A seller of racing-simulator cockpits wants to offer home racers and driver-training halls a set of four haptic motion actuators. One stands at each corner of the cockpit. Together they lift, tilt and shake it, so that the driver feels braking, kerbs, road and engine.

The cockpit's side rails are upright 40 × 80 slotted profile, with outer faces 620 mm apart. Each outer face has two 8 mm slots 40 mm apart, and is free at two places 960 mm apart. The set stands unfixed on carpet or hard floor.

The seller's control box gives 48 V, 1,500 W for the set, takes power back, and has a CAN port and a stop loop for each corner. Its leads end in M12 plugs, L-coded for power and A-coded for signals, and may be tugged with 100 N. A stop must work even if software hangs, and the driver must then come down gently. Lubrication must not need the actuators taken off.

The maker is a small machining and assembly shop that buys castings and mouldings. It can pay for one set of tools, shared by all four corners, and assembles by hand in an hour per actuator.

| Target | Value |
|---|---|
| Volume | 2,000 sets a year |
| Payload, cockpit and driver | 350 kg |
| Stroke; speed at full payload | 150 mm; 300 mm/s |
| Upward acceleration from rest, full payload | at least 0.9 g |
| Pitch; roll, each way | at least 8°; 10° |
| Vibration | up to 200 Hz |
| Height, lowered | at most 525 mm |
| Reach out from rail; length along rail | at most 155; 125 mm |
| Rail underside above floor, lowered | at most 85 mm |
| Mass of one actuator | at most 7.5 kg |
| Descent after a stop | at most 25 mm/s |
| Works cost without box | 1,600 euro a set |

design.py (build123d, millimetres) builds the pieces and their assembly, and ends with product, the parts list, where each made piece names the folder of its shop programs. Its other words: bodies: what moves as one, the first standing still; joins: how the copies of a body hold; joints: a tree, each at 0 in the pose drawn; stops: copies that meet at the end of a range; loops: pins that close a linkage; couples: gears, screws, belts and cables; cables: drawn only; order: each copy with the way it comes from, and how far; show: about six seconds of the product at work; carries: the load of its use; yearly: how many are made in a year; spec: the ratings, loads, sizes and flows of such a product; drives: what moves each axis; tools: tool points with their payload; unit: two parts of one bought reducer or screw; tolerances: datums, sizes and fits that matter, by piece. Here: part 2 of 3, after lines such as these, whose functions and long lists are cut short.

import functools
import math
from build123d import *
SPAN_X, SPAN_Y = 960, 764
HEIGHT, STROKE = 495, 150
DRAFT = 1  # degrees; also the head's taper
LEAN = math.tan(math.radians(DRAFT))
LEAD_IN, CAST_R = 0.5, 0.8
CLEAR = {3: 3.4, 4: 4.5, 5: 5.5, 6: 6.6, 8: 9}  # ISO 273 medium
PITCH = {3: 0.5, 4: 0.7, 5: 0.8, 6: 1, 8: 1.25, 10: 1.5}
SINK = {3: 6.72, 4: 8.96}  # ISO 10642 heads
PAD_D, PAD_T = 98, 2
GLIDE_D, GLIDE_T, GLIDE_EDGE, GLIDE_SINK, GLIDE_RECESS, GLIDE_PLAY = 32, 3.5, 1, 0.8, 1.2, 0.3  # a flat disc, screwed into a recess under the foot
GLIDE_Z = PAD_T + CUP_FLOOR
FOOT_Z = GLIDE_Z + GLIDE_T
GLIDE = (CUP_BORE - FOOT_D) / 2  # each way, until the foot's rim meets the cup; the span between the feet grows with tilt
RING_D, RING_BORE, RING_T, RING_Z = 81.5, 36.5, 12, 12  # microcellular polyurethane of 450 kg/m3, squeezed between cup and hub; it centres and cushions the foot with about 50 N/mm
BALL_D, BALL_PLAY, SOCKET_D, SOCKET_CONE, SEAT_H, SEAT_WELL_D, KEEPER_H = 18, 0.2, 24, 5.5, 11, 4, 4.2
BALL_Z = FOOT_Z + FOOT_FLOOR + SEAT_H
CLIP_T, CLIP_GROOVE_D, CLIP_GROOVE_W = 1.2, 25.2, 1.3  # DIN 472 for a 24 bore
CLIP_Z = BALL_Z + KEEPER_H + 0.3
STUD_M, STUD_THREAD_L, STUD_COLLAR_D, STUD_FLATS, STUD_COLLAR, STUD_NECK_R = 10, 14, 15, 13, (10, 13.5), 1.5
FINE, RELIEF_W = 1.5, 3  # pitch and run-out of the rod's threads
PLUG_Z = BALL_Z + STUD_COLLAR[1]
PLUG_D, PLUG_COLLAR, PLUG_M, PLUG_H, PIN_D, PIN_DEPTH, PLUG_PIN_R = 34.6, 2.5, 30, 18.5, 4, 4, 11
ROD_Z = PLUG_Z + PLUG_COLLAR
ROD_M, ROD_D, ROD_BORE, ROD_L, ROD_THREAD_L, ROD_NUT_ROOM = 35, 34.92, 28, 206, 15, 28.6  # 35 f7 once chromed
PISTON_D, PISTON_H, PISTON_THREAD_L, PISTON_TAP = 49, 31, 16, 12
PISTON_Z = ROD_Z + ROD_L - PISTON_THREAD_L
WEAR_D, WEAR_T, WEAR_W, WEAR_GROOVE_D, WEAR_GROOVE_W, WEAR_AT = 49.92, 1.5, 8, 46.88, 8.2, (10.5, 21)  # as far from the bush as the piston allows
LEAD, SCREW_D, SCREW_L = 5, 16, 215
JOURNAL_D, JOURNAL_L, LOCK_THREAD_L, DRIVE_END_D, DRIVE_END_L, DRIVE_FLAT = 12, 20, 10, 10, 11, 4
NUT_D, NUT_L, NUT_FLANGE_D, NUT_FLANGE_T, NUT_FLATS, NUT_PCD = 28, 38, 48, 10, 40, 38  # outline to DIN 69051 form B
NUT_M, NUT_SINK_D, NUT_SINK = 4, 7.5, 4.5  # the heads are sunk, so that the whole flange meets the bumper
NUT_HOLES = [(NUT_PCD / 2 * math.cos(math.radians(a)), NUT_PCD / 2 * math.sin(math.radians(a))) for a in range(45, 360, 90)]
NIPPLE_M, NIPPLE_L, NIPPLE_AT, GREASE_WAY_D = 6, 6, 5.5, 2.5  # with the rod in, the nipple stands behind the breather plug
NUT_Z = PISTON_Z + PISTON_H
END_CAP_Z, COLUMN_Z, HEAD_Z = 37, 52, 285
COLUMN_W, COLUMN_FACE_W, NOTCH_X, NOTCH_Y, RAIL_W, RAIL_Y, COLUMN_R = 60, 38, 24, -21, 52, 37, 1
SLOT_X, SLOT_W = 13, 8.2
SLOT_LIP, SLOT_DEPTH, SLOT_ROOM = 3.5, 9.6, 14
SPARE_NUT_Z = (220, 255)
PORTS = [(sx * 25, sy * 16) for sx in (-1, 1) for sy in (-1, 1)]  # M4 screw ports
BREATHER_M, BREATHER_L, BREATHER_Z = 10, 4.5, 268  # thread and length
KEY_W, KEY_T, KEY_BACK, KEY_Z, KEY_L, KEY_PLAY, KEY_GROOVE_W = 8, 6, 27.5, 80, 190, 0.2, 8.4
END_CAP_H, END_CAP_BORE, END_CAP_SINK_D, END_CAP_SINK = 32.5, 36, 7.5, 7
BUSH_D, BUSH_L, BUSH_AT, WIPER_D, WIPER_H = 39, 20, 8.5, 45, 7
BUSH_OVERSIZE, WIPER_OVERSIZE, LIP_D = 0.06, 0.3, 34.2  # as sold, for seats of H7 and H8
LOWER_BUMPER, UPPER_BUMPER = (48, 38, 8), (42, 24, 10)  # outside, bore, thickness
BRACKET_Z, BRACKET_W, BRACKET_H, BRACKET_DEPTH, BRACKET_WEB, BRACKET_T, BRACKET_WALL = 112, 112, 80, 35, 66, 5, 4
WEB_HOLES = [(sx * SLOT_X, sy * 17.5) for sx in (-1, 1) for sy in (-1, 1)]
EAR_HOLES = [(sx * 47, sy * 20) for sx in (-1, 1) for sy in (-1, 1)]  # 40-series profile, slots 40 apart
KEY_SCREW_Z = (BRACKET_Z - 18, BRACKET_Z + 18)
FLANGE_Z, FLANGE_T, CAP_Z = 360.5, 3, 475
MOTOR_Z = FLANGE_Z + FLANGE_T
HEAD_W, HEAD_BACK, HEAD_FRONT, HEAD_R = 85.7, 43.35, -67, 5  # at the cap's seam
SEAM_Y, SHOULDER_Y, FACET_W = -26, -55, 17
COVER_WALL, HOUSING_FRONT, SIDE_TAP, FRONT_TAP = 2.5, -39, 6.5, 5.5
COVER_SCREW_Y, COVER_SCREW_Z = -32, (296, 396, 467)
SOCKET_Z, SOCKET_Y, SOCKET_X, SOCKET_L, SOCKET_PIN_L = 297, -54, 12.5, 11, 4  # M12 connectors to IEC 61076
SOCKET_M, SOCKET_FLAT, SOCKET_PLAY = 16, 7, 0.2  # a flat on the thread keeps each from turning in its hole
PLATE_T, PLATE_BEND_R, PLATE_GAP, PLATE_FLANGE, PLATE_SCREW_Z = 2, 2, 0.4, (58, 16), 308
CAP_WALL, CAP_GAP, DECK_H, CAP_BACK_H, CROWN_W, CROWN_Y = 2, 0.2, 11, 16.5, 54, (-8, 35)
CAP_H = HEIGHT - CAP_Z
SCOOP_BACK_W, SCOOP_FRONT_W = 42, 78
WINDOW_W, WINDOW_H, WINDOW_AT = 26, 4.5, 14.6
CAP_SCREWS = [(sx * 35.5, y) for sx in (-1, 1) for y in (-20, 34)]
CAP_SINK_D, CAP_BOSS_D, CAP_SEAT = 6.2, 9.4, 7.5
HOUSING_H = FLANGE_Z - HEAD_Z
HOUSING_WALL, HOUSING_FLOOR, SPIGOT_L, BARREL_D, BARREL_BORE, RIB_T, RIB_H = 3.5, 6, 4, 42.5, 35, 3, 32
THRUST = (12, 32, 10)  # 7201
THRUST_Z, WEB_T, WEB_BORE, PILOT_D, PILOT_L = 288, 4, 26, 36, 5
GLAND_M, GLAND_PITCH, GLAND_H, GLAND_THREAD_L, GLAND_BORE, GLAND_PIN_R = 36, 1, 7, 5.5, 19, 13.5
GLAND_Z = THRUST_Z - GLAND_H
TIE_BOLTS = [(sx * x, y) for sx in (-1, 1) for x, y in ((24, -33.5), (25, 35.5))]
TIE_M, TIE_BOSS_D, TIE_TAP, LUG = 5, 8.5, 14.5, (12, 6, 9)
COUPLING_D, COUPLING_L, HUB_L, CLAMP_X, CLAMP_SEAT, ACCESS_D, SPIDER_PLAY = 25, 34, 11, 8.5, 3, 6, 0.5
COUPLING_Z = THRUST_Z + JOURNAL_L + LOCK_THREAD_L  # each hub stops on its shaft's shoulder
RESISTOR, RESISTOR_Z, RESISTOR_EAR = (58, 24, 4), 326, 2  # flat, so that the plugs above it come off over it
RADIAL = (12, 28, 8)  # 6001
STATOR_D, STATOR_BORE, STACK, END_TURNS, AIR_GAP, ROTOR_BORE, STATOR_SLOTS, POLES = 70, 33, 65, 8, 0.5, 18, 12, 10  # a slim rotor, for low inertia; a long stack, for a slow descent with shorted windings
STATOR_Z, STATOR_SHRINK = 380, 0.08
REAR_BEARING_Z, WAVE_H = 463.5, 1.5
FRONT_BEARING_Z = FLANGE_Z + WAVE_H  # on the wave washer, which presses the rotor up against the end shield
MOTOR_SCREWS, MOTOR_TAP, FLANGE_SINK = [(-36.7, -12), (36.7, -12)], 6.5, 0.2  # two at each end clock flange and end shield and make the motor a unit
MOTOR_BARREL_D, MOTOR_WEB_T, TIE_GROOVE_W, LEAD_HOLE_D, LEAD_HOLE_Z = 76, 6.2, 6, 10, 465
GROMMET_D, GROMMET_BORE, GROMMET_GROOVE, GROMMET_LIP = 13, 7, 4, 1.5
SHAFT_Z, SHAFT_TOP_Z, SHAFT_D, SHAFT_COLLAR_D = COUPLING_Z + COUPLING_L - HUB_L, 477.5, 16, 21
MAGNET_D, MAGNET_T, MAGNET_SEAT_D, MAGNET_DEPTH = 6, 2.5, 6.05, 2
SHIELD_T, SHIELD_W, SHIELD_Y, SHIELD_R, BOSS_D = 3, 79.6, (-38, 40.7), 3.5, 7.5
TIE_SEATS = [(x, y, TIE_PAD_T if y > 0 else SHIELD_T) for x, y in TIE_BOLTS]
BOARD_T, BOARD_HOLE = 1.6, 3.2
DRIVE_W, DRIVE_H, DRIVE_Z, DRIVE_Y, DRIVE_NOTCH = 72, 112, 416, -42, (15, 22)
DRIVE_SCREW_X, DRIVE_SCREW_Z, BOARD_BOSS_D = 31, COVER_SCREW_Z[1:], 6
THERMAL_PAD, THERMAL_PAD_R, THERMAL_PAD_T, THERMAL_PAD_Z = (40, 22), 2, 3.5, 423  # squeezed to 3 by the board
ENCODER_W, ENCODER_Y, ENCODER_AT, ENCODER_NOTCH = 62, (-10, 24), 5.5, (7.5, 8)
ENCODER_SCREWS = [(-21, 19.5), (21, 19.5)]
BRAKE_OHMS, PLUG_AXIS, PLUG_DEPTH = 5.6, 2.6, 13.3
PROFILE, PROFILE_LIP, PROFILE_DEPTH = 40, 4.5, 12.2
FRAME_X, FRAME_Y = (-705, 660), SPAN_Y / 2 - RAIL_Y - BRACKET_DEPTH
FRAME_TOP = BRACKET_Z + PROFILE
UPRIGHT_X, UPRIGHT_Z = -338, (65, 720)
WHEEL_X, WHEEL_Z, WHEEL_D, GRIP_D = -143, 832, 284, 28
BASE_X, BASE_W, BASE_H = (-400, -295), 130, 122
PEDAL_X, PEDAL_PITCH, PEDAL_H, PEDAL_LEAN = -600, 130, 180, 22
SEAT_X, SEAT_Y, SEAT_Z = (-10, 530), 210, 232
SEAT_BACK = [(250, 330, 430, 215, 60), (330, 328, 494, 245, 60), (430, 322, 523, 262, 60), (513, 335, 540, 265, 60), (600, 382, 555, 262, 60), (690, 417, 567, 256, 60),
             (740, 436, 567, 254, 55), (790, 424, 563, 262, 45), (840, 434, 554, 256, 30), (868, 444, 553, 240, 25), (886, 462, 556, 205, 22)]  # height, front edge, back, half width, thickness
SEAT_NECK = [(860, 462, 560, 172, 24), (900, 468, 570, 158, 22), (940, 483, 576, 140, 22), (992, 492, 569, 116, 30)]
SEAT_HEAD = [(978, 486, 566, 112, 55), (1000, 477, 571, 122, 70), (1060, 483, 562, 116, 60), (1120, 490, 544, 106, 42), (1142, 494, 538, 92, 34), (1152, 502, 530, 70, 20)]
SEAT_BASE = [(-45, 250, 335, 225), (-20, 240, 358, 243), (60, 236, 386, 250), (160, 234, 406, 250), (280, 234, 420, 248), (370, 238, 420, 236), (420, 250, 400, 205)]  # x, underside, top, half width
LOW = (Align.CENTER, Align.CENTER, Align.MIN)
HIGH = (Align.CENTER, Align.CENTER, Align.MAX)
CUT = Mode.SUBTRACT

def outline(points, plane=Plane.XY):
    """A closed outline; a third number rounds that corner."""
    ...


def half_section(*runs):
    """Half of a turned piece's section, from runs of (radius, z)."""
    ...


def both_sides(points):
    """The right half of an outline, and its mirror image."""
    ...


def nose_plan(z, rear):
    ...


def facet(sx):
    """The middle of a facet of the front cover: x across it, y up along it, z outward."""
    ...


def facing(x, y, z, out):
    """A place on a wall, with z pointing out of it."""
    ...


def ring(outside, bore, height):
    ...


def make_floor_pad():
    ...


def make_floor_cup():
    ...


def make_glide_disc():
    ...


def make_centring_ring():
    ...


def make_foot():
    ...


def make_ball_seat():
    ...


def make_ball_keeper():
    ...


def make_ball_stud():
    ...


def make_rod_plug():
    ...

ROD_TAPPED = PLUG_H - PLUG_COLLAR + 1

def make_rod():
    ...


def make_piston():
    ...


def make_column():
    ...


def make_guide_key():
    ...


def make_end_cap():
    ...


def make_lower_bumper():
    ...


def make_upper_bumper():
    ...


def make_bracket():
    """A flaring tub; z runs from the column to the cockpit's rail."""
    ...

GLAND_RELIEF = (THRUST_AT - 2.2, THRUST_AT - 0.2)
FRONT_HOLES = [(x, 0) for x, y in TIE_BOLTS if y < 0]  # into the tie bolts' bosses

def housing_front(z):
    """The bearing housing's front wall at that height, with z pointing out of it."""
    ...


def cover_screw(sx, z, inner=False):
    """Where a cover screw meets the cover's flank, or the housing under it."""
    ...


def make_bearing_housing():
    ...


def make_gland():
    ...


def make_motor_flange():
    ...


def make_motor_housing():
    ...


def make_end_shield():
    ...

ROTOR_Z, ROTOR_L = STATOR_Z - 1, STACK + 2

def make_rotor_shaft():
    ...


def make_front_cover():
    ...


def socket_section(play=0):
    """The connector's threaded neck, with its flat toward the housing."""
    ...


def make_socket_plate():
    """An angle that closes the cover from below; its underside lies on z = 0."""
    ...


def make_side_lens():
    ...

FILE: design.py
def cap_form(inset=0):
    """The cap's outer form, or the room inside it: a skirt, a bevelled hood, and a scoop toward the window."""
    plan = both_sides(nose_plan(CAP_Z, SEAM_Y) + [(HEAD_W / 2, HEAD_BACK, HEAD_R)])
    end_view = both_sides([(HEAD_W, -CAP_H), (HEAD_W, DECK_H - (CAP_H - DECK_H) * HEAD_W / (HEAD_W - CROWN_W)), (CROWN_W / 2, CAP_H)])
    side_view = [(HEAD_FRONT - 10, -CAP_H), (HEAD_BACK + 8, -CAP_H), (2 * HEAD_BACK - CROWN_Y[1], 2 * CAP_BACK_H - CAP_H), (CROWN_Y[1], CAP_H), (CROWN_Y[0] + 4, CAP_H), (HEAD_FRONT - 10, DECK_H - 0.8)]
    scoop = both_sides([(SCOOP_FRONT_W / 2 + 6, HEAD_FRONT - 12), (SCOOP_BACK_W / 2, CROWN_Y[0], 3)])
    with BuildPart(mode=Mode.PRIVATE) as form:
        views = []
        for points, plane, grow in ((plan, Plane.XY, -inset), (end_view, Plane.XZ, -inset), (side_view, Plane.YZ, -inset), (scoop, Plane.XY.offset(DECK_H - inset), inset)):
            with BuildSketch(plane, mode=Mode.PRIVATE) as view:
                add(outline(points))
                if grow:
                    offset(amount=grow, kind=Kind.INTERSECTION)
            views.append(view.sketch.face())
        extrude(views[0], CAP_H, dir=(0, 0, 1), taper=DRAFT)
        extrude(views[1], HEAD_W, both=True, mode=Mode.INTERSECT)
        extrude(views[2], HEAD_W, both=True, mode=Mode.INTERSECT)
        extrude(views[3], CAP_H, dir=(0, 0, 1), taper=-3 * DRAFT, mode=CUT)
    return form.part


WINDOW_FACE = Plane((0, CROWN_Y[0] + (WINDOW_AT - DECK_H) * math.tan(math.radians(3 * DRAFT)), WINDOW_AT), x_dir=(1, 0, 0), z_dir=(0, -1, math.tan(math.radians(3 * DRAFT))))


def window_opening(reach=1):
    with BuildPart(mode=Mode.PRIVATE) as opening:
        with BuildSketch(Plane.XZ.offset(-CROWN_Y[0] + reach)):
            with Locations((0, WINDOW_AT)):
                RectangleRounded(WINDOW_W, WINDOW_H, 1)
        extrude(amount=-reach - CAP_WALL - 0.8)
    return opening.part


def make_top_cap():
    with BuildPart() as cap:
        add(cap_form())
        with BuildPart(mode=CUT):
            add(cap_form(CAP_WALL))
            with Locations(*[(x, y, CAP_SEAT) for x, y in CAP_SCREWS]):
                Cone(CAP_BOSS_D / 2, CAP_BOSS_D / 2 + CAP_H * LEAN, CAP_H, align=LOW, mode=CUT)
        Box(2 * HEAD_W, 2 * HEAD_W, CAP_GAP, align=LOW, mode=CUT)
        with Locations(*[(x, y, CAP_SEAT) for x, y in CAP_SCREWS]):
            Cylinder(CLEAR[3] / 2, CAP_H, align=LOW, mode=CUT)
            with Locations((0, 0, CAP_WALL)):
                Cone(CAP_SINK_D / 2, CAP_SINK_D / 2 + CAP_H * LEAN, CAP_H, align=LOW, mode=CUT)
        add(window_opening(), mode=CUT)
    return cap.part


WINDOW_BACK = CAP_WALL + 0.1


def make_light_window():
    """A pane that fills the opening, on a plate that catches the lamps' light with its lower edge; z points out of the scoop's back wall."""
    with BuildPart() as window:
        with BuildSketch(Plane.XY.offset(-WINDOW_BACK)):
            with Locations((0, -1.2)):
                RectangleRounded(WINDOW_W + 4, WINDOW_H + 4, 1)
        extrude(amount=-2, taper=2 * DRAFT)
        with BuildSketch(Plane.XY.offset(-WINDOW_BACK)):
            RectangleRounded(WINDOW_W - 0.3, WINDOW_H - 0.3, 1)
        extrude(amount=WINDOW_BACK, taper=3 * DRAFT)
    return window.part


# Boards

DRIVE_HOLES = [(sx * DRIVE_SCREW_X, z - DRIVE_Z) for sx in (-1, 1) for z in DRIVE_SCREW_Z]
DRIVE_OUTLINE = both_sides([(DRIVE_W / 2, -DRIVE_H / 2, 2), (DRIVE_W / 2, DRIVE_H / 2, 2), (DRIVE_NOTCH[0] / 2, DRIVE_H / 2, 1), (DRIVE_NOTCH[0] / 2, DRIVE_H / 2 - DRIVE_NOTCH[1], 2)])
ENCODER_OUTLINE = [(x, y, 2) for x, y in ((-ENCODER_W / 2, ENCODER_Y[0]), (ENCODER_NOTCH[0], ENCODER_Y[0]), ENCODER_NOTCH, (ENCODER_W / 2, ENCODER_NOTCH[1]), (ENCODER_W / 2, ENCODER_Y[1]),
                                          (-ENCODER_W / 2, ENCODER_Y[1]))]


def make_drive_board():
    with BuildPart() as board:
        extrude(outline(DRIVE_OUTLINE), BOARD_T)
        with Locations(*DRIVE_HOLES):
            Hole(BOARD_HOLE / 2)
    return board.part


def make_encoder_board():
    with BuildPart() as board:
        extrude(outline(ENCODER_OUTLINE), BOARD_T)
        with Locations(*ENCODER_SCREWS):
            Hole(BOARD_HOLE / 2)
    return board.part


def make_thermal_pad():
    with BuildPart() as pad:
        with BuildSketch():
            RectangleRounded(*THERMAL_PAD, THERMAL_PAD_R)
        extrude(amount=THERMAL_PAD_T)
    return pad.part


# Bought parts

def make_cap_screw(d, length):
    head, key = {3: (5.5, 2.5), 4: (7, 3), 5: (8.5, 4), 6: (10, 5), 8: (13, 6)}[d]
    with BuildPart() as screw:
        revolve(half_section([(0, -length), (0.39 * d, -length), (d / 2, 0.11 * d - length), (d / 2, 0), (head / 2, 0), (head / 2, 0.9 * d), (head / 2 - 0.1 * d, d), (0, d)]), Axis.Z)
        with BuildSketch(Plane.XY.offset(d)):
            RegularPolygon(key / 2, 6, major_radius=False)
        extrude(amount=-0.55 * d, mode=CUT)
    return screw.part


def make_countersunk_screw(d, length):
    with BuildPart() as screw:
        revolve(half_section([(0, -length), (0.4 * d, -length), (d / 2, 0.1 * d - length), (d / 2, (d - SINK[d]) / 2), (SINK[d] / 2, 0), (0, 0)]), Axis.Z)
        with BuildSketch():
            RegularPolygon({3: 2, 4: 2.5}[d] / 2, 6, major_radius=False)
        extrude(amount=-0.44 * d, mode=CUT)
    return screw.part


def make_set_screw(d, length):
    with BuildPart() as screw:
        revolve(half_section([(0, -length), (d / 3, -length), (d / 2, d / 6 - length), (d / 2, -0.1 * d), (0.4 * d, 0), (0, 0)]), Axis.Z)
        with BuildSketch():
            RegularPolygon(d / 4, 6, major_radius=False)
        extrude(amount=-0.55 * d, mode=CUT)
    return screw.part


def make_slot_nut(d, length, width, thick, floor):
    """The shoulders lie on z = 0 and the slot runs along x; a sprung ball presses on the slot's floor."""
    with BuildPart() as nut:
        extrude(outline(both_sides([(width / 2 - 2.2, -thick), (width / 2, 2.2 - thick), (width / 2, 0), (3.9, 0), (3.9, 1.2)]), Plane.YZ), length / 2, both=True)
        with Locations((length / 2 - 3, 0, 1.75 - floor)):
            Sphere(1.75)
        Hole(d / 2)
    return nut.part


def ball_track(bore, outside, width, play=0):
    with BuildPart(mode=Mode.PRIVATE) as track:
        with Locations((0, 0, width / 2)):
            Torus((bore + outside) / 4, 0.15 * (outside - bore) + play)
    return track.part


def make_inner_ring(bore, outside, width):
    with BuildPart() as inner:
        add(ring(bore + 0.32 * (outside - bore), bore, width))
        add(ball_track(bore, outside, width, play=0.03), mode=CUT)
    return inner.part


def make_outer_ring(bore, outside, width):
    r0, r1, r2 = (bore + 0.35 * (outside - bore)) / 2, (bore + 0.7 * (outside - bore)) / 2, outside / 2
    with BuildPart() as outer:
        revolve(half_section([(r0, 0.2), (r1, 0.2), (r1, 0), (r2 - 0.3, 0), (r2, 0.3), (r2, width - 0.3), (r2 - 0.3, width), (r1, width), (r1, width - 0.2), (r0, width - 0.2)]), Axis.Z)
        add(ball_track(bore, outside, width))
    return outer.part


def make_ball_screw():
    """The shoulder that meets the thrust bearings lies on z = 0."""
    top = JOURNAL_L + LOCK_THREAD_L
    with BuildPart() as screw:
        revolve(half_section([(0, -SCREW_L), (SCREW_D / 2 - 1, -SCREW_L), (SCREW_D / 2, 1 - SCREW_L), (SCREW_D / 2, 0), (JOURNAL_D / 2, 0), (JOURNAL_D / 2, top - LEAD_IN), (JOURNAL_D / 2 - LEAD_IN, top),
                              (DRIVE_END_D / 2, top), (DRIVE_END_D / 2, top + DRIVE_END_L - LEAD_IN), (DRIVE_END_D / 2 - LEAD_IN, top + DRIVE_END_L), (0, top + DRIVE_END_L)]), Axis.Z)
        with Locations((-DRIVE_FLAT, 0, top)):
            Box(DRIVE_END_D, DRIVE_END_D, DRIVE_END_L, align=(Align.MAX, Align.CENTER, Align.MIN), mode=CUT)
    return screw.part


def make_ball_nut():
    with BuildPart() as nut:
        with BuildSketch():
            Circle(NUT_FLANGE_D / 2)
            Rectangle(NUT_FLANGE_D, NUT_FLATS, mode=Mode.INTERSECT)
        extrude(amount=NUT_FLANGE_T)
        with Locations(*[(x, y, NUT_FLANGE_T) for x, y in NUT_HOLES]):
            CounterBoreHole(CLEAR[NUT_M] / 2, NUT_SINK_D / 2, NUT_SINK, NUT_FLANGE_T)
        Cylinder(NUT_D / 2 - 0.01, NUT_L - NUT_FLANGE_T, align=HIGH)
        chamfer(nut.edges().sort_by(Axis.Z)[0], 0.8)
        Hole(SCREW_D / 2 + 0.2)
        with Locations(facing(-NUT_FLANGE_D / 2, 0, NIPPLE_AT, (-1, 0, 0))):
            CounterBoreHole(GREASE_WAY_D / 2, NIPPLE_M / 2, NIPPLE_L + 2, NUT_FLANGE_D / 2)
    return nut.part


def make_grease_nipple():
    with BuildPart() as nipple:
        revolve(half_section([(0.75, -NIPPLE_L), (NIPPLE_M / 2 - 0.6, -NIPPLE_L), (NIPPLE_M / 2, 0.6 - NIPPLE_L), (NIPPLE_M / 2, 0), (2.25, 0), (0.75, -1.5)]), Axis.Z)
        Box(NIPPLE_M, 0.8, 0.8, align=HIGH, mode=CUT)
    return nipple.part


def make_locknut():
    with BuildPart() as nut:
        revolve(half_section([(JOURNAL_D / 2, 0), (8.8, 0), (11, 1.5), (11, 8), (JOURNAL_D / 2, 8)]), Axis.Z)
        with PolarLocations(11, 4):
            Box(4, 3, 16, mode=CUT)
    return nut.part


def sector(r0, r1, start, sweep):
    at = lambda r, a: (r * math.cos(math.radians(a)), r * math.sin(math.radians(a)))
    with BuildSketch(mode=Mode.PRIVATE) as sketch:
        with BuildLine():
            CenterArc((0, 0), r1, start, sweep)
            Polyline(at(r1, start + sweep), at(r0, start + sweep), at(r0, start), at(r1, start))
        make_face()
    return sketch.face()


def make_coupling_hub():
    with BuildPart() as hub:
        add(ring(COUPLING_D, DRIVE_END_D, HUB_L))
        with Locations((-DRIVE_FLAT, 0, 0)):
            Box(DRIVE_END_D / 2, DRIVE_END_D, HUB_L, align=(Align.MAX, Align.CENTER, Align.MIN))
        for start in (65, 245):
            extrude(Pos(0, 0, HUB_L) * sector(7, COUPLING_D / 2, start, 50), COUPLING_L - 2 * HUB_L - 1, dir=(0, 0, 1))
        chamfer(hub.edges().filter_by(GeomType.LINE).group_by(Axis.Z)[-1], 1.5)  # the jaws find their gaps
        Box(COUPLING_D, 1, HUB_L, align=(Align.MIN, Align.CENTER, Align.MIN), mode=CUT)
        with Locations(facing(CLAMP_X, -CLAMP_SEAT, HUB_L / 2, (0, -1, 0))):
            Cylinder(2.9, HUB_L, align=LOW, mode=CUT)
            Cylinder(CLEAR[3] / 2, CLAMP_SEAT, align=HIGH, mode=CUT)
            Hole(1.5)
    return hub.part


def make_coupling_spider():
    height = COUPLING_L - 2 * HUB_L - SPIDER_PLAY
    with BuildPart() as spider:
        Cylinder(6, height, align=LOW)
        for start in range(25, 360, 90):
            extrude(sector(5, COUPLING_D / 2, start, 40), height, dir=(0, 0, 1))
    return spider.part


def make_stator():
    with BuildPart() as stator:
        add(ring(STATOR_D, STATOR_BORE, STACK))
        with PolarLocations(STATOR_BORE / 2, STATOR_SLOTS):
            Box(3, 2, STACK, align=LOW, mode=CUT)  # slot mouths
    return stator.part


def make_windings():
    outside, bore = STATOR_D - 5, STATOR_BORE + 3
    with BuildPart() as windings:
        with Locations((0, 0, -END_TURNS), (0, 0, STACK)):
            add(ring(outside, bore, END_TURNS))
        ends = windings.edges().filter_by(GeomType.CIRCLE).group_by(Axis.Z)
        chamfer(ends[0] + ends[-1], 2.5)
        with Locations((0, 0, -END_TURNS), (0, 0, STACK + END_TURNS)):
            with PolarLocations((outside + bore) / 4, STATOR_SLOTS):
                Box(outside - bore, 1, 1.5 * END_TURNS, mode=CUT)  # between the coils
    return windings.part


def make_rotor():
    with BuildPart() as rotor:
        add(ring(STATOR_BORE - 2 * AIR_GAP, ROTOR_BORE, ROTOR_L))
        with PolarLocations(STATOR_BORE / 2, POLES):
            Box(6, 1, ROTOR_L, align=LOW, mode=CUT)  # between the magnets
    return rotor.part


def make_wave_washer():
    rise, turns = (WAVE_H - 0.3) / 2, [math.radians(a) for a in range(0, 360, 15)]
    rims = [Edge.make_spline([(r * math.cos(a), r * math.sin(a), rise + rise * math.cos(3 * a)) for a in turns], periodic=True) for r in (11.5, 13.8)]
    with BuildPart() as washer:
        extrude(Face.make_surface_from_curves(*rims), amount=0.3, dir=(0, 0, 1))
    return washer.part


def make_magnet():
    with BuildPart() as magnet:
        Cylinder(MAGNET_D / 2, MAGNET_T, align=LOW)
        chamfer(magnet.edges().filter_by(GeomType.CIRCLE), 0.15)
    return magnet.part


def make_circlip():
    r = CLIP_GROOVE_D / 2
    with BuildPart() as clip:
        with BuildSketch():
            Circle(r)
            with Locations((0, -0.5)):
                Circle(r - 2.1, mode=CUT)
            with Locations((-4, 2.9 - r), (4, 2.9 - r)):
                Circle(2)
                Circle(1, mode=CUT)
            Rectangle(4.4, 2 * r, align=(Align.CENTER, Align.MAX), mode=CUT)
        extrude(amount=CLIP_T)
    return clip.part


def make_bush():
    r, bore = (BUSH_D + BUSH_OVERSIZE) / 2, ROD_M / 2
    with BuildPart() as bush:
        revolve(half_section([(bore + 0.4, 0), (r - 0.4, 0), (r, 1), (r, BUSH_L - 1), (r - 0.4, BUSH_L), (bore + 0.4, BUSH_L), (bore, BUSH_L - 0.4), (bore, 0.4)]), Axis.Z)
    return bush.part


def make_wiper():
    r = (WIPER_D + WIPER_OVERSIZE) / 2
    with BuildPart() as wiper:
        revolve(half_section([(r, 0), (r, WIPER_H), (ROD_M / 2 + 0.8, WIPER_H), (LIP_D / 2, 5.6), (LIP_D / 2, 5), (ROD_M / 2 + 2, 5.4), (r - 1.5, 5.4), (r - 1.5, 0)]), Axis.Z)
    return wiper.part


def make_wear_ring():
    with BuildPart() as band:
        add(ring(WEAR_D, WEAR_D - 2 * WEAR_T, WEAR_W))
        Box(KEY_W + 2, WEAR_D, WEAR_W, align=(Align.CENTER, Align.MIN, Align.MIN), mode=CUT)
    return band.part


def make_breather():
    with BuildPart() as plug:
        Cylinder(BREATHER_M / 2, BREATHER_L, align=HIGH)
        with BuildSketch():
            RegularPolygon(2.5, 6, major_radius=False)
        extrude(amount=-3, mode=CUT)
    return plug.part


def socket_body(pins):
    """What both M12 panel connectors share: the hexagon seats on z = 0, and the cable comes from +z."""
    with BuildPart(mode=Mode.PRIVATE) as body:
        extrude(Rot(0, 0, 180) * socket_section(), SOCKET_L, dir=(0, 0, -1))
        with BuildSketch():
            RegularPolygon(9, 6, major_radius=False)
        extrude(amount=3)
        with Locations((0, 0, -SOCKET_L)), PolarLocations(2.6, pins, 45):
            Cylinder(0.8, SOCKET_PIN_L, align=HIGH)
    return body.part


def make_power_socket():
    """Male, so that the live end of the cable is the shrouded one."""
    with BuildPart() as socket:
        add(socket_body(4))
        revolve(half_section([(5, 3), (6, 3), (6, 11.5), (5.5, 12), (5, 12)]), Axis.Z)
        with Locations((0, 0, 3)):
            with PolarLocations(2.6, 4, 45):
                Cylinder(0.75, 6, align=LOW)
            with Locations((0, 4.7, 0)):
                Box(0.8, 1, 8, align=LOW)  # coding
    return socket.part


def make_bus_socket():
    with BuildPart() as socket:
        add(socket_body(5))
        revolve(half_section([(4.2, -6), (6, -6), (6, 3), (4.2, 3)]), Axis.Z, mode=CUT)
        with Locations((0, 0, 3)), PolarLocations(2.6, 5, 45):
            Hole(0.7, 6)
        with Locations((0, 4.2, 0)):
            Box(0.9, 0.8, 8, mode=CUT)  # coding
    return socket.part


def make_socket_nut():
    with BuildPart() as nut:
        with BuildSketch():
            RegularPolygon(9.5, 6, major_radius=False)
            Circle(SOCKET_M / 2, mode=CUT)
        extrude(amount=2.8)
    return nut.part


def make_grommet():
    """The outer lip lies on z = 0, and the wall below it."""
    r, neck, bore = GROMMET_D / 2, LEAD_HOLE_D / 2, GROMMET_BORE / 2
    with BuildPart() as grommet:
        revolve(half_section([(bore, GROMMET_LIP, 0.6), (r, GROMMET_LIP, 1), (r, 0), (neck, 0), (neck, -GROMMET_GROOVE), (r, -GROMMET_GROOVE), (r, -GROMMET_GROOVE - GROMMET_LIP, 1),
                              (bore, -GROMMET_GROOVE - GROMMET_LIP, 0.6)]), Axis.Z)
    return grommet.part


def make_resistor():
    length, width, height = RESISTOR
    with BuildPart() as resistor:
        Box(length, width, RESISTOR_EAR, align=LOW)
        Box(length - 16, width, height, align=LOW)
        with Locations(*FRONT_HOLES):
            Hole(CLEAR[3] / 2)
    return resistor.part


# The cockpit that the set carries

@functools.cache
def profile_section(wide, high):
    """Slotted profile, with a slot in the middle of every 40 of each face."""
    slot = both_sides([(4.1, 1), (4.1, -PROFILE_LIP), (7, -PROFILE_LIP), (7, 3 - PROFILE_DEPTH), (4, -PROFILE_DEPTH)])
    with BuildSketch(mode=Mode.PRIVATE) as section:
        Rectangle(wide, high)
        for turn, across, out in ((0, wide, high), (90, high, wide), (180, wide, high), (270, high, wide)):
            for k in range(across // PROFILE):
                add(Rot(0, 0, turn) * Pos((k + 0.5) * PROFILE - across / 2, out / 2) * outline(slot), mode=CUT)
    return section.face()


def cockpit_frame():
    p = PROFILE
    with BuildPart(mode=Mode.PRIVATE) as frame:
        for sy in (-1, 1):
            extrude(Plane.YZ.offset(FRAME_X[0]) * Pos(sy * (FRAME_Y - p / 2), BRACKET_Z) * profile_section(p, 2 * p), FRAME_X[1] - FRAME_X[0], dir=(1, 0, 0))  # side rails
            extrude(Pos(UPRIGHT_X, sy * (FRAME_Y + p / 2), UPRIGHT_Z[0]) * profile_section(2 * p, p), UPRIGHT_Z[1] - UPRIGHT_Z[0], dir=(0, 0, 1))  # uprights
            extrude(Plane.YZ.offset(SEAT_X[0]) * Pos(sy * SEAT_Y, FRAME_TOP + 1.5 * p) * profile_section(p, p), SEAT_X[1] - SEAT_X[0], dir=(1, 0, 0))  # seat rails
            extrude(outline([(UPRIGHT_X + p, sy * FRAME_Y), (UPRIGHT_X + 2 * p, sy * FRAME_Y), (UPRIGHT_X + p, sy * (FRAME_Y + p))], Plane.XY.offset(BRACKET_Z)), p, both=True)  # gussets
            extrude(outline([(sy * FRAME_Y, UPRIGHT_Z[1] - p), (sy * (FRAME_Y - p), UPRIGHT_Z[1] - p), (sy * FRAME_Y, UPRIGHT_Z[1] - 2 * p)], Plane.YZ.offset(UPRIGHT_X)), p - 2, both=True)
        for x, z, wide, high, half in ((FRAME_X[0] + p / 2, BRACKET_Z, p, 2 * p, FRAME_Y - p), (FRAME_X[1] - p / 2, BRACKET_Z, p, 2 * p, FRAME_Y - p), (UPRIGHT_X, UPRIGHT_Z[1] - p / 2, 2 * p, p, FRAME_Y),
                                       *[(x, FRAME_TOP + p / 2, 2 * p, p, FRAME_Y - 10) for x in (PEDAL_X - 10, PEDAL_X + 170, SEAT_X[0] + 60, SEAT_X[1] - 140)]):
            extrude(Plane.XZ * Pos(x, z) * profile_section(wide, high), half, both=True)  # cross members
    return frame.part


def pedal_set():
    with BuildPart(mode=Mode.PRIVATE) as pedals:
        with Locations((80, 0, 0)):
            Box(260, 3 * PEDAL_PITCH, 8, align=LOW)
        with GridLocations(0, PEDAL_PITCH, 1, 3):
            with Locations((25, 0, 4)):
                Box(90, 50, 24, align=LOW)
            with Locations(Location((15, 0, 16), (0, -PEDAL_LEAN, 0))):
                Box(30, 30, PEDAL_H - 20, align=LOW)
                with Locations((16, 0, 50)):
                    Box(10, 60, PEDAL_H - 65, align=LOW)
    return pedals.part


def wheel_base():
    """Direct-drive base on its mount, with the shaft along x at z = 0."""
    length = BASE_X[1] - BASE_X[0]
    with BuildPart(mode=Mode.PRIVATE) as base:
        with BuildSketch(Plane.YZ):
            RectangleRounded(BASE_W, BASE_H, 12)
            with Locations((-BASE_W / 2 - 92, 0), (BASE_W / 2 + 92, 0)):
                Circle(100, mode=CUT)
        extrude(amount=length)
        with Locations((length / 2, 0, UPRIGHT_Z[1] - WHEEL_Z)):
            Box(length, BASE_W, 6, align=LOW)
            with GridLocations(0, BASE_W - 26, 1, 2):
                Box(length - 6, 8, WHEEL_Z - UPRIGHT_Z[1] - BASE_H / 2 + 4, align=LOW)
        with BuildSketch(Plane.YZ):
            Circle(36)
        extrude(amount=WHEEL_X - BASE_X[0] - 30)
    return base.part


def steering_wheel():
    r = (WHEEL_D - GRIP_D) / 2
    with BuildPart(mode=Mode.PRIVATE) as wheel:
        Torus(r, GRIP_D / 2)
        with BuildSketch(Plane.XY.offset(-30)):
            RectangleRounded(110, 140, 25)
        extrude(amount=45)
        with BuildSketch(Plane.XY.offset(-6)):
            Rectangle(40, 2 * r)
            Rectangle(r, 70, align=(Align.MIN, Align.CENTER))
        extrude(amount=10)
    return wheel.part


def crescent(plane, front, rear, half, thick):
    """A section of the seat's shell: hollow toward the driver."""
    depth = rear - front
    outer = [(front, -half), (front + 0.55 * depth, -0.86 * half), (front + 0.93 * depth, -0.5 * half), (rear, 0)]
    inner = [(front, 26 - half), (front + 0.5 * (depth - thick), 26 - 0.84 * half), (front + 0.9 * (depth - thick), -0.42 * half), (rear - thick, 0)]
    with BuildSketch(plane, mode=Mode.PRIVATE) as section:
        with BuildLine():
            a, b = (Spline(*skin, *[(x, -y) for x, y in skin[-2::-1]]) for skin in (outer, inner))
            Line(a @ 0, b @ 0)
            Line(a @ 1, b @ 1)
        make_face()
    return section.sketch.face()


def bucket_seat():
    with BuildPart(mode=Mode.PRIVATE) as seat:
        for rows in (SEAT_BACK, SEAT_NECK, SEAT_HEAD):
            loft([crescent(Plane.XY.offset(z), *sizes) for z, *sizes in rows])
        loft([crescent(Plane((x, 0, 0), x_dir=(0, 0, -1), z_dir=(1, 0, 0)), -top, -under, half, 70) for x, under, top, half in SEAT_BASE])
        for sy in (-1, 1):
            with Locations((190, sy * SEAT_Y, SEAT_Z)):
                Box(390, 16, 90, align=LOW)  # side mounts
            for z0, z1, far in ((832, 876, 140), (896, 940, 124)):  # harness slots
                extrude(outline([(sy * 40, z0, 14), (sy * far, z0, 14), (sy * (far - 14), z1, 14), (sy * 40, z1, 14)], Plane.YZ.offset(FRAME_X[1])), 200, dir=(-1, 0, 0), mode=CUT)
    return seat.part


def make_cockpit():
    with BuildPart() as cockpit:
        add([cockpit_frame(), bucket_seat(), Pos(PEDAL_X, 0, FRAME_TOP + PROFILE) * pedal_set(), Pos(BASE_X[0], 0, WHEEL_Z) * wheel_base(), Location((WHEEL_X, 0, WHEEL_Z), (0, 90, 0)) * steering_wheel()])
    return cockpit.part


# Where the copies stand

POSTS = [Location((sx * SPAN_X / 2, sy * SPAN_Y / 2, 0), (0, 0, 0 if sy < 0 else 180)) for sy in (-1, 1) for sx in (-1, 1)]
UPSIDE_DOWN = Rot(180, 0, 0)
FRONTWARD, INWARD = Rot(90, 0, 0), Rot(-90, 0, 0)
HUBS = [Pos(0, 0, COUPLING_Z), Pos(0, 0, COUPLING_Z + COUPLING_L) * Rot(0, 0, 90) * UPSIDE_DOWN]
COLUMN_NUTS = [(x, BRACKET_Z + dz) for x, dz in WEB_HOLES] + [(sx * SLOT_X, z) for sx in (-1, 1) for z in SPARE_NUT_Z]
RAIL_FACE = RAIL_Y + BRACKET_DEPTH


def each(*places):
    """The same places on all four actuators; a number is a height on the axis."""
    return [post * (p if isinstance(p, Location) else Pos(0, 0, p)) for post in POSTS for p in places]


if __name__ == "__main__":
    floor_pad, floor_cup, glide_disc, centring_ring, foot = make_floor_pad(), make_floor_cup(), make_glide_disc(), make_centring_ring(), make_foot()
    ball_seat, ball_keeper, circlip, ball_stud = make_ball_seat(), make_ball_keeper(), make_circlip(), make_ball_stud()
    rod_plug, rod, piston, wear_ring, ball_nut, ball_screw = make_rod_plug(), make_rod(), make_piston(), make_wear_ring(), make_ball_nut(), make_ball_screw()
    column, guide_key, breather, end_cap, bush, wiper = make_column(), make_guide_key(), make_breather(), make_end_cap(), make_bush(), make_wiper()
    lower_bumper, upper_bumper, nipple, bracket = make_lower_bumper(), make_upper_bumper(), make_grease_nipple(), make_bracket()
    bearing_housing, gland, locknut, hub, spider = make_bearing_housing(), make_gland(), make_locknut(), make_coupling_hub(), make_coupling_spider()
    thrust_inner, thrust_outer, motor_inner, motor_outer = make_inner_ring(*THRUST), make_outer_ring(*THRUST), make_inner_ring(*RADIAL), make_outer_ring(*RADIAL)
    motor_flange, motor_housing, end_shield, rotor_shaft = make_motor_flange(), make_motor_housing(), make_end_shield(), make_rotor_shaft()
    stator, windings, rotor, wave_washer, magnet = make_stator(), make_windings(), make_rotor(), make_wave_washer(), make_magnet()
    drive_board, encoder_board, thermal_pad, resistor, grommet = make_drive_board(), make_encoder_board(), make_thermal_pad(), make_resistor(), make_grommet()
    socket_plate, power_socket, bus_socket, socket_nut = make_socket_plate(), make_power_socket(), make_bus_socket(), make_socket_nut()
    front_cover, side_lens, top_cap, light_window = make_front_cover(), make_side_lens(), make_top_cap(), make_light_window()
    column_nut, rail_nut = make_slot_nut(6, 20, 13, 4.8, SLOT_DEPTH - SLOT_LIP), make_slot_nut(8, 22, 13.5, 6.4, PROFILE_DEPTH - PROFILE_LIP)
    m3x6, m3x8, m3x10, m4x20, m5x130 = (make_cap_screw(*size) for size in ((3, 6), (3, 8), (3, 10), (4, 20), (5, 130)))
    m4x16, m6x14, m8x16 = (make_cap_screw(*size) for size in ((4, 16), (6, 14), (8, 16)))
    sunk_m3x8, sunk_m4x14, set_m6x6 = make_countersunk_screw(3, 8), make_countersunk_screw(4, 14), make_set_screw(6, 6)
    cockpit = make_cockpit()

    assembly = Compound(children=[
        *[at * floor_pad for at in each(0)],  # Floor pad
        *[at * floor_cup for at in each(PAD_T)],  # Floor cup
        *[at * glide_disc for at in each(GLIDE_Z)],  # Glide disc
        *[at * sunk_m3x8 for at in each(Pos(0, 0, GLIDE_Z + GLIDE_SINK) * UPSIDE_DOWN)],  # Glide screw
        *[at * centring_ring for at in each(RING_Z)],  # Centring ring
        *[at * foot for at in each(FOOT_Z)],  # Foot
        *[at * ball_seat for at in each(BALL_Z - SEAT_H)],  # Ball seat
        *[at * ball_keeper for at in each(BALL_Z)],  # Ball keeper

        *[at * circlip for at in each(CLIP_Z)],  # Circlip
        *[at * ball_stud for at in each(BALL_Z)],  # Ball stud
        *[at * rod_plug for at in each(PLUG_Z)],  # Rod plug
        *[at * rod for at in each(ROD_Z)],  # Rod
        *[at * piston for at in each(PISTON_Z)],  # Piston
        *[at * wear_ring for at in each(*[PISTON_Z + z for z in WEAR_AT])],  # Wear ring
        *[at * ball_nut for at in each(NUT_Z)],  # Ball nut
        *[at * m4x16 for at in each(*[Pos(x, y, NUT_Z + NUT_FLANGE_T - NUT_SINK) for x, y in NUT_HOLES])],  # Nut screw
        *[at * nipple for at in each(facing(LEAD_IN - NUT_FLANGE_D / 2, 0, NUT_Z + NIPPLE_AT, (-1, 0, 0)))],  # Grease nipple
        *[at * ball_screw for at in each(THRUST_Z)],  # Ball screw
        *[at * column for at in each(COLUMN_Z)],  # Column
        *[at * guide_key for at in each(Pos(0, KEY_BACK, KEY_Z))],  # Guide key
        *[at * sunk_m4x14 for at in each(*[Pos(0, RAIL_Y, z) * INWARD for z in KEY_SCREW_Z])],  # Key screw
        *[at * breather for at in each(facing(-COLUMN_W / 2, 0, BREATHER_Z, (-1, 0, 0)))],  # Breather plug
        *[at * end_cap for at in each(END_CAP_Z)],  # End cap
        *[at * bush for at in each(END_CAP_Z + BUSH_AT)],  # Guide bush
        *[at * wiper for at in each(END_CAP_Z)],  # Wiper
        *[at * lower_bumper for at in each(END_CAP_Z + END_CAP_H)],  # Lower bumper
        *[at * m4x20 for at in each(*[Pos(x, y, END_CAP_Z + END_CAP_SINK) * UPSIDE_DOWN for x, y in PORTS], *[Pos(x, y, HEAD_Z + HOUSING_FLOOR) for x, y in PORTS])],  # Column screw
        *[at * bracket for at in each(Pos(0, RAIL_Y, BRACKET_Z) * INWARD)],  # Bracket
        *[at * column_nut for at in each(*[Pos(x, RAIL_Y - SLOT_LIP, z) * INWARD * Rot(0, 0, 90) for x, z in COLUMN_NUTS])],  # Column slot nut
        *[at * set_m6x6 for at in each(*[Pos(x, RAIL_Y - SLOT_DEPTH + 6, z) * INWARD for x, z in COLUMN_NUTS[4:]])],  # Set screw
        *[at * m6x14 for at in each(*[Pos(x, RAIL_Y + BRACKET_T, BRACKET_Z + dz) * INWARD for x, dz in WEB_HOLES])],  # Bracket screw
        *[at * rail_nut for at in each(*[Pos(x, RAIL_FACE + PROFILE_LIP, BRACKET_Z + dz) * FRONTWARD for x, dz in EAR_HOLES])],  # Rail slot nut
        *[at * m8x16 for at in each(*[Pos(x, RAIL_FACE - BRACKET_T, BRACKET_Z + dz) * FRONTWARD for x, dz in EAR_HOLES])],  # Rail screw
        *[at * bearing_housing for at in each(HEAD_Z)],  # Bearing housing
        *[at * thrust_inner for at in each(THRUST_Z, THRUST_Z + THRUST[2])],  # Thrust bearing inner ring
        *[at * thrust_outer for at in each(THRUST_Z, THRUST_Z + THRUST[2])],  # Thrust bearing outer ring
        *[at * gland for at in each(GLAND_Z)],  # Gland
        *[at * upper_bumper for at in each(GLAND_Z - UPPER_BUMPER[2])],  # Upper bumper
        *[at * locknut for at in each(THRUST_Z + JOURNAL_L)],  # Locknut
        *[at * hub for at in each(*HUBS)],  # Coupling hub
        *[at * spider for at in each(COUPLING_Z + HUB_L)],  # Coupling spider
        *[at * m3x10 for at in each(*[h * Pos(CLAMP_X, -CLAMP_SEAT, HUB_L / 2) * FRONTWARD for h in HUBS])],  # Clamp screw
        *[at * motor_flange for at in each(FLANGE_Z)],  # Motor flange
        *[at * motor_housing for at in each(MOTOR_Z)],  # Motor housing
        *[at * sunk_m3x8 for at in each(*[Pos(x, y, FLANGE_Z + FLANGE_SINK) * UPSIDE_DOWN for x, y in MOTOR_SCREWS])],  # Flange screw
        *[at * stator for at in each(STATOR_Z)],  # Stator
        *[at * windings for at in each(STATOR_Z)],  # Windings
        *[at * grommet for at in each(Pos(0, HOUSING_FRONT, LEAD_HOLE_Z) * FRONTWARD)],  # Lead grommet
        *[at * rotor for at in each(ROTOR_Z)],  # Rotor
        *[at * rotor_shaft for at in each(SHAFT_Z)],  # Rotor shaft
        *[at * motor_inner for at in each(FRONT_BEARING_Z, REAR_BEARING_Z)],  # Motor bearing inner ring
        *[at * motor_outer for at in each(FRONT_BEARING_Z, REAR_BEARING_Z)],  # Motor bearing outer ring
        *[at * wave_washer for at in each(FLANGE_Z)],  # Wave washer
        *[at * magnet for at in each(SHAFT_TOP_Z - MAGNET_DEPTH)],  # Encoder magnet
        *[at * end_shield for at in each(CAP_Z)],  # End shield
        *[at * m3x8 for at in each(*[Pos(x, y, CAP_Z + SHIELD_T) for x, y in MOTOR_SCREWS])],  # Shield screw
        *[at * m5x130 for at in each(*[Pos(x, y, CAP_Z + seat) for x, y, seat in TIE_SEATS])],  # Tie bolt
        *[at * thermal_pad for at in each(Pos(0, HOUSING_FRONT, THERMAL_PAD_Z) * FRONTWARD)],  # Thermal pad
        *[at * drive_board for at in each(Pos(0, DRIVE_Y, DRIVE_Z) * FRONTWARD)],  # Drive board
        *[at * encoder_board for at in each(CAP_Z + ENCODER_AT)],  # Encoder board
        *[at * resistor for at in each(housing_front(RESISTOR_Z))],  # Braking resistor
        *[at * m3x6 for at in each(*[Pos(x, DRIVE_Y - BOARD_T, DRIVE_Z + dz) * FRONTWARD for x, dz in DRIVE_HOLES], *[Pos(x, y, CAP_Z + ENCODER_AT + BOARD_T) for x, y in ENCODER_SCREWS],
                                   *[housing_front(z) * Pos(x, y, t) for z, t in ((RESISTOR_Z, RESISTOR_EAR), (PLATE_SCREW_Z, PLATE_T)) for x, y in FRONT_HOLES])],  # Board screw
        *[at * front_cover for at in each(HEAD_Z)],  # Front cover
        *[at * side_lens for at in each(*[Pos(0, 0, HEAD_Z) * facet(sx).location for sx in (-1, 1)])],  # Side lens
        *[at * socket_plate for at in each(SOCKET_Z)],  # Socket plate
        *[at * power_socket for at in each(Pos(-SOCKET_X, SOCKET_Y, SOCKET_Z) * UPSIDE_DOWN)],  # Power socket
        *[at * bus_socket for at in each(Pos(SOCKET_X, SOCKET_Y, SOCKET_Z) * UPSIDE_DOWN)],  # Bus socket
        *[at * socket_nut for at in each(*[Pos(sx * SOCKET_X, SOCKET_Y, SOCKET_Z + PLATE_T) for sx in (-1, 1)])],  # Socket nut
        *[at * sunk_m3x8 for at in each(*[facing(*cover_screw(sx, z), (sx, 0, 0)) * Pos(0, 0, -0.1) for sx in (-1, 1) for z in COVER_SCREW_Z])],  # Cover screw
        *[at * top_cap for at in each(CAP_Z)],  # Top cap
        *[at * light_window for at in each(Pos(0, 0, CAP_Z) * WINDOW_FACE.location)],  # Light window
        *[at * m3x8 for at in each(*[Pos(x, y, CAP_Z + CAP_SEAT + CAP_WALL) for x, y in CAP_SCREWS])],  # Cap screw
        Location() * cockpit,  # Cockpit-1
    ])


# The product

LEGS = (1, 2, 3, 4)  # front left, rear left, front right, rear right
COUNT = {"Wear ring": 2, "Nut screw": 4, "Key screw": 2, "Column screw": 8, "Column slot nut": 8, "Set screw": 4, "Bracket screw": 4, "Rail slot nut": 4, "Rail screw": 4, "Thrust bearing inner ring": 2,
         "Thrust bearing outer ring": 2, "Coupling hub": 2, "Clamp screw": 2, "Motor bearing inner ring": 2, "Motor bearing outer ring": 2, "Tie bolt": 4, "Board screw": 10, "Side lens": 2,
         "Flange screw": 2, "Shield screw": 2, "Socket nut": 2, "Cover screw": 6, "Cap screw": 4}  # in one actuator, where there is more than one


def of(leg, *pieces):
    """The copies of these pieces in one actuator; (piece, k, ...) picks some of them."""
    names = []
    for piece in pieces:
        name, *picks = (piece,) if isinstance(piece, str) else piece
        count = COUNT.get(name, 1)
        names += [f"{name}-{(leg - 1) * count + k}" for k in picks or range(1, count + 1)]
    return names


def point(leg, x, y, z):
    return [round(v, 2) for v in (POSTS[leg - 1] * Pos(x, y, z)).position]


def way(leg, x, y, z):
    turn = 1 if leg < 3 else -1
    return [turn * x, turn * y, z]


def made(name, material, finish, **more):
    return {name: {"folder": name.lower().replace(" ", "_"), "material": material, "finish": finish, **more}}


def bought(name, what, material, finish, grams, **more):
    return {name: {"bought": what, "material": material, "finish": finish, "grams": grams, **more}}


def thread(male, d, pitch, z0, z1):
    return {"male": male, "d": d, "pitch": pitch, "from": [0, 0, z0], "to": [0, 0, z1]}


BLACK, ANODISED, GREY = "#38393c paint", "#38393c anodised aluminium", "#a4a4a6 paint"
MOTOR = "frameless low-inertia servo motor 70 x 65, 48 V, 400 W, 1.27 N m at 10 A, 3.8 N m peak, 3600 rpm, at most 0.2 ohm, 0.4 mH, with 10k thermistor"
BALL_SCREW = f"ball screw and nut 16 x 5, thread {SCREW_L} long, counterbored flange, 10.9 kN"
COUPLING = "backlash-free jaw coupling 25 x 34, D-bores 10 and 10, 9 N m"
THRUST_BEARING = "angular contact ball bearing 7201 B, 12 x 32 x 10, paired back to back"
MOTOR_BEARING = "deep groove ball bearing 6001-2Z C3, 12 x 28 x 8"

PIECES = {
    **made("Floor pad", "rubber", "black rubber"),
    **made("Floor cup", "PA6-GF30", "#242426 plastic"),
    **made("Glide disc", "acetal (POM)", "white plastic"),
    **made("Centring ring", "foam", "black foam"),
    **made("Foot", "aluminium A380", BLACK),
    **made("Ball seat", "acetal (POM)", "white plastic"),
    **made("Ball keeper", "acetal (POM)", "white plastic"),
    **made("Ball stud", "alloy steel 42CrMo4", "blackened steel", threads=[thread(True, STUD_M, PITCH[STUD_M], STUD_COLLAR[1] + RELIEF_W, STUD_COLLAR[1] + STUD_THREAD_L)]),
    **made("Rod plug", "free-cutting steel 11SMnPb30", "blackened steel", threads=[thread(True, PLUG_M, FINE, PLUG_COLLAR + RELIEF_W, PLUG_H), thread(False, STUD_M, PITCH[STUD_M], 0, PLUG_H)]),
    **made("Rod", "steel C45", "chrome", threads=[thread(False, PLUG_M, FINE, 0, ROD_TAPPED), thread(True, ROD_M, FINE, ROD_L - ROD_THREAD_L, ROD_L)]),
    **made("Piston", "aluminium 6061-T6", "#6c6a62 anodised aluminium", threads=[thread(False, ROD_M, FINE, 0, PISTON_THREAD_L - RELIEF_W)]),
    **made("Column", "aluminium 6063-T6", ANODISED),
    **made("Guide key", "steel C45", "bright steel"),
    **made("End cap", "aluminium 6063-T6", ANODISED),
    **made("Lower bumper", "rubber NBR", "black rubber"),
    **made("Upper bumper", "rubber NBR", "black rubber"),
    **made("Bracket", "aluminium A380", BLACK),
    **made("Bearing housing", "aluminium A380", BLACK, threads=[thread(False, GLAND_M, GLAND_PITCH, -SPIGOT_L, GLAND_RELIEF[0]),
             *[{"male": False, "d": TIE_M, "pitch": PITCH[TIE_M], "from": [x, y, HOUSING_H - TIE_TAP], "to": [x, y, HOUSING_H]} for x, y in TIE_BOLTS]]),
    **made("Gland", "free-cutting steel 11SMnPb30", "blackened steel", threads=[thread(True, GLAND_M, GLAND_PITCH, 0, GLAND_THREAD_L)]),
    **made("Motor flange", "aluminium A380", "#d8b27c paint"),
    **made("Motor housing", "aluminium A380", BLACK),
    **made("Rotor shaft", "stainless steel 303", "stainless steel"),
    **made("End shield", "aluminium A380", "aluminium"),
    **made("Thermal pad", "silicone", "#8fb4d0 rubber"),
    **made("Drive board", "FR4", "green"),
    **made("Encoder board", "FR4", "green"),
    **made("Socket plate", "galvanised steel DX51D", "zinc steel"),
    **made("Front cover", "PC-ABS V0", "#3c3d40 plastic"),
    **made("Side lens", "PC", "#141418 plastic"),
    **made("Top cap", "PC-ABS V0", "#3c3d40 plastic"),
    **made("Light window", "PC", "#48b4e6 plastic"),
    **bought("Stator", MOTOR, "laminated silicon steel", "steel", 1220),
    **bought("Windings", MOTOR, "copper, potted", "copper", 350),
    **bought("Rotor", MOTOR, "steel core with neodymium magnets", "nickel", 280),
    **bought("Ball screw", BALL_SCREW, "bearing steel", "bright steel", 343, threads=[thread(True, JOURNAL_D, 1, JOURNAL_L - 1, JOURNAL_L + LOCK_THREAD_L)]),
    **bought("Ball nut", BALL_SCREW, "bearing steel", "grey steel", 188,
             threads=[{"male": False, "d": NIPPLE_M, "pitch": PITCH[NIPPLE_M], "from": [-NUT_FLANGE_D / 2, 0, NIPPLE_AT], "to": [NIPPLE_L + 2 - NUT_FLANGE_D / 2, 0, NIPPLE_AT]}]),
    **bought("Grease nipple", "flush funnel grease nipple M6 x 6, slotted, with ball check", "steel", "zinc steel", 1, threads=[thread(True, NIPPLE_M, PITCH[NIPPLE_M], -NIPPLE_L, 0)]),
    **bought("Coupling hub", COUPLING, "aluminium", "aluminium", 15,
             threads=[{"male": False, "d": 3, "pitch": PITCH[3], "from": [CLAMP_X, 0.5, HUB_L / 2], "to": [CLAMP_X, 9, HUB_L / 2]}]),
    **bought("Coupling spider", COUPLING, "polyurethane", "red plastic", 4),
    **bought("Thrust bearing inner ring", THRUST_BEARING, "bearing steel", "bright steel", 12),
    **bought("Thrust bearing outer ring", THRUST_BEARING, "bearing steel", "bright steel", 25),
    **bought("Motor bearing inner ring", MOTOR_BEARING, "bearing steel", "bright steel", 6),
    **bought("Motor bearing outer ring", MOTOR_BEARING, "bearing steel", "bright steel", 16),
    **bought("Locknut", "slotted bearing locknut M12x1, 22 x 8, self-locking", "steel", "blackened steel", 14, threads=[thread(False, JOURNAL_D, 1, 0, 8)]),
    **bought("Wave washer", "wave spring washer for bearing 6001, 27.6 x 23 x 0.3, 40 N", "spring steel", "bright steel", 0.4, flexible=True),
    **bought("Circlip", "bore circlip DIN 472 24 x 1.2, groove 25.2 x 1.3", "spring steel", "blackened spring steel", 1.4, flexible=True),
    **bought("Guide bush", "wrapped composite bush 35 x 39 x 20", "mild steel strip with sintered bronze and PTFE lining", "tin-plated steel", 35),
    **bought("Wiper", "rod wiper 35 x 45 x 7, press-in", "rubber NBR", "black rubber", 9),
    **bought("Wear ring", "piston guide ring 8 x 1.5 of fabric composite, split, for a bore of 50, 100 MPa sliding", "phenolic laminate", "#a8865a plastic", 2.2, flexible=True),
    **bought("Breather plug", "sintered breather plug M10x1 taper, flush, hexagon socket 5", "sintered steel", "#161616 paint", 2, threads=[thread(True, BREATHER_M, 1, -BREATHER_L, 0)]),
    **bought("Encoder magnet", "diametral magnet 6 x 2.5 for a 14-bit magnetic encoder", "neodymium", "nickel", 0.5),
    **bought("Braking resistor", f"thick-film braking resistor {BRAKE_OHMS} ohm, 100 W on a heat sink, 600 W for 1 s, with 10k thermistor and thermal fuse 130 C, 58 x 24 x 4", "aluminium", "aluminium", 20),
    **bought("Lead grommet", "open grommet for a hole of 10 in a wall of 4, bore 7", "rubber NBR", "black rubber", 0.6),
    **bought("Power socket", "48 V supply socket, circular connector M12 L, male, 4 pins, panel, front mount, 63 V, 16 A", "brass, nickel plated", "nickel", 19, threads=[thread(True, SOCKET_M, 1.5, -SOCKET_L, 0)]),
    **bought("Bus socket", "CAN and stop socket, circular connector M12 A, female, 5 pins, front mount with a flat on its neck, 60 V, 4 A", "brass, nickel plated", "nickel", 16, threads=[thread(True, SOCKET_M, 1.5, -SOCKET_L, 0)]),
    **bought("Socket nut", "hex lock nut M16x1.5, 19 across flats, 2.8 high", "brass, nickel plated", "nickel", 2.8, threads=[thread(False, SOCKET_M, 1.5, 0, 2.8)]),
    **bought("Column slot nut", "sliding nut M6 for an 8 mm slot, 20 x 13 x 4.8, with sprung ball", "mild steel", "blackened steel", 9, threads=[thread(False, 6, 1, -4.8, 1.2)]),
    **bought("Rail slot nut", "sliding nut M8 for an 8 mm slot, 22 x 13.5 x 6.4, with sprung ball", "mild steel", "zinc steel", 12.6, threads=[thread(False, 8, 1.25, -6.4, 1.2)]),
    **bought("Tie bolt", "tie bolt with hexagon socket head, M5, 130 long with 22 of thread, class 8.8, nylon locking patch, headed to order", "steel", "blackened steel", 22,
             threads=[thread(True, TIE_M, PITCH[TIE_M], -130, -108)]),
    # Every screw has a nylon locking patch (DIN 267-28), as the whole product shakes and liquid lock would craze the covers.
    **{name: {"bought": size} for name, size in {
        "Nut screw": "ISO4762 M4x16", "Key screw": "ISO10642 M4x14", "Column screw": "ISO4762 M4x20", "Bracket screw": "ISO4762 M6x14", "Rail screw": "ISO4762 M8x16", "Clamp screw": "ISO4762 M3x10",
        "Set screw": "ISO4026 M6x6", "Board screw": "ISO4762 M3x6", "Cover screw": "ISO10642 M3x8", "Cap screw": "ISO4762 M3x8",
        "Glide screw": "ISO10642 M3x8", "Flange screw": "ISO10642 M3x8", "Shield screw": "ISO4762 M3x8"}.items()},
    **bought("Cockpit", "the customer's racing cockpit of 40 x 80 slotted profile, with seat, wheel and pedals", "aluminium and plastics", GREY, 45000, prop=True),
}

FLOOR = ("Floor pad", "Floor cup")
MOVING = {
    "glide": ("Centring ring",),
    "foot": ("Foot", "Glide disc", "Glide screw", "Ball seat", "Ball keeper", "Circlip"),
    "rod": ("Ball stud", "Rod plug", "Rod", "Piston", "Wear ring", "Ball nut", "Nut screw", "Grease nipple"),
    "spindle": ("Ball screw", "Thrust bearing inner ring", "Locknut", "Coupling hub", "Coupling spider", "Clamp screw", "Rotor shaft", "Rotor", "Motor bearing inner ring", "Encoder magnet"),
}
CARRIED = [name for name in PIECES if name not in (*FLOOR, "Cockpit") and not any(name in pieces for pieces in MOVING.values())]

JOINS = [
    ("Floor pad", "Floor cup", "glue"), ("Circlip", "Foot", "snap"),
    ("Wear ring", "Piston", "glue"),  # sprung into its groove and bonded there, with its gap on the keyway
    ("Guide bush", "End cap", "press"), ("Wiper", "End cap", "press"), ("Lower bumper", "End cap", "glue"), ("Upper bumper", "Gland", "glue"),
    (("Coupling hub", 1), "Ball screw", "clamp"), (("Coupling hub", 2), "Rotor shaft", "clamp"), ("Rotor", "Rotor shaft", "glue"), ("Encoder magnet", "Rotor shaft", "glue"),
    ("Motor bearing inner ring", "Rotor shaft", "press"), ("Stator", "Motor housing", "press"), ("Lead grommet", "Motor housing", "snap"), ("Guide key", "Column", "glue"),
    ("Ball stud", "Rod plug", "glue"), ("Rod plug", "Rod", "glue"), ("Rod", "Piston", "glue"), ("Gland", "Bearing housing", "glue"),  # screwed, with thread lock
    ("Thermal pad", "Motor housing", "glue"), ("Side lens", "Front cover", "glue"), ("Light window", "Top cap", "glue"),
]


def joints(leg):
    """The foot glides both ways in its cup."""
    lift = {"on": "rod 1", "moves": "platform", "axis": [0, 0, 1]} if leg == 1 else {"on": "platform", "moves": f"rod {leg}", "axis": [0, 0, -1]}
    tilt = lambda span: [s * round(math.degrees(math.atan(STROKE / span)), 1) for s in (-1, 1)]
    return [
        {"name": f"glide x {leg}", "type": "slide", "on": "floor", "moves": f"glide {leg}", "at": point(leg, 0, 0, GLIDE_Z), "axis": [1, 0, 0], "range": [-GLIDE, GLIDE], "lifts_off": True},
        {"name": f"glide y {leg}", "type": "slide", "on": f"glide {leg}", "moves": f"foot {leg}", "at": point(leg, 0, 0, GLIDE_Z), "axis": [0, 1, 0], "range": [-GLIDE, GLIDE], "lifts_off": True},
        # the ball itself tilts further and turns all round; its range is what the other three legs allow
        *[{"name": "ankle 1", "type": "ball", "on": "foot 1", "moves": "rod 1", "at": point(1, 0, 0, BALL_Z), "axis": [0, 0, 1],
           "range": {"tilt": tilt(SPAN_X), "lean": tilt(SPAN_Y), "turn": [-0.5, 0.5]}}] * (leg == 1),
        {"name": f"lift {leg}", "type": "slide", "at": point(leg, 0, 0, END_CAP_Z + END_CAP_H), "range": [0, STROKE], **lift},
        {"name": f"spindle {leg}", "type": "hinge", "on": "platform", "moves": f"spindle {leg}", "at": point(leg, 0, 0, THRUST_Z), "axis": [0, 0, 1]},
    ]


UP, DOWN, FRONT, REAR, LEFT, RIGHT = (0, 0, 1), (0, 0, -1), (0, -1, 0), (0, 1, 0), (-1, 0, 0), (1, 0, 0)
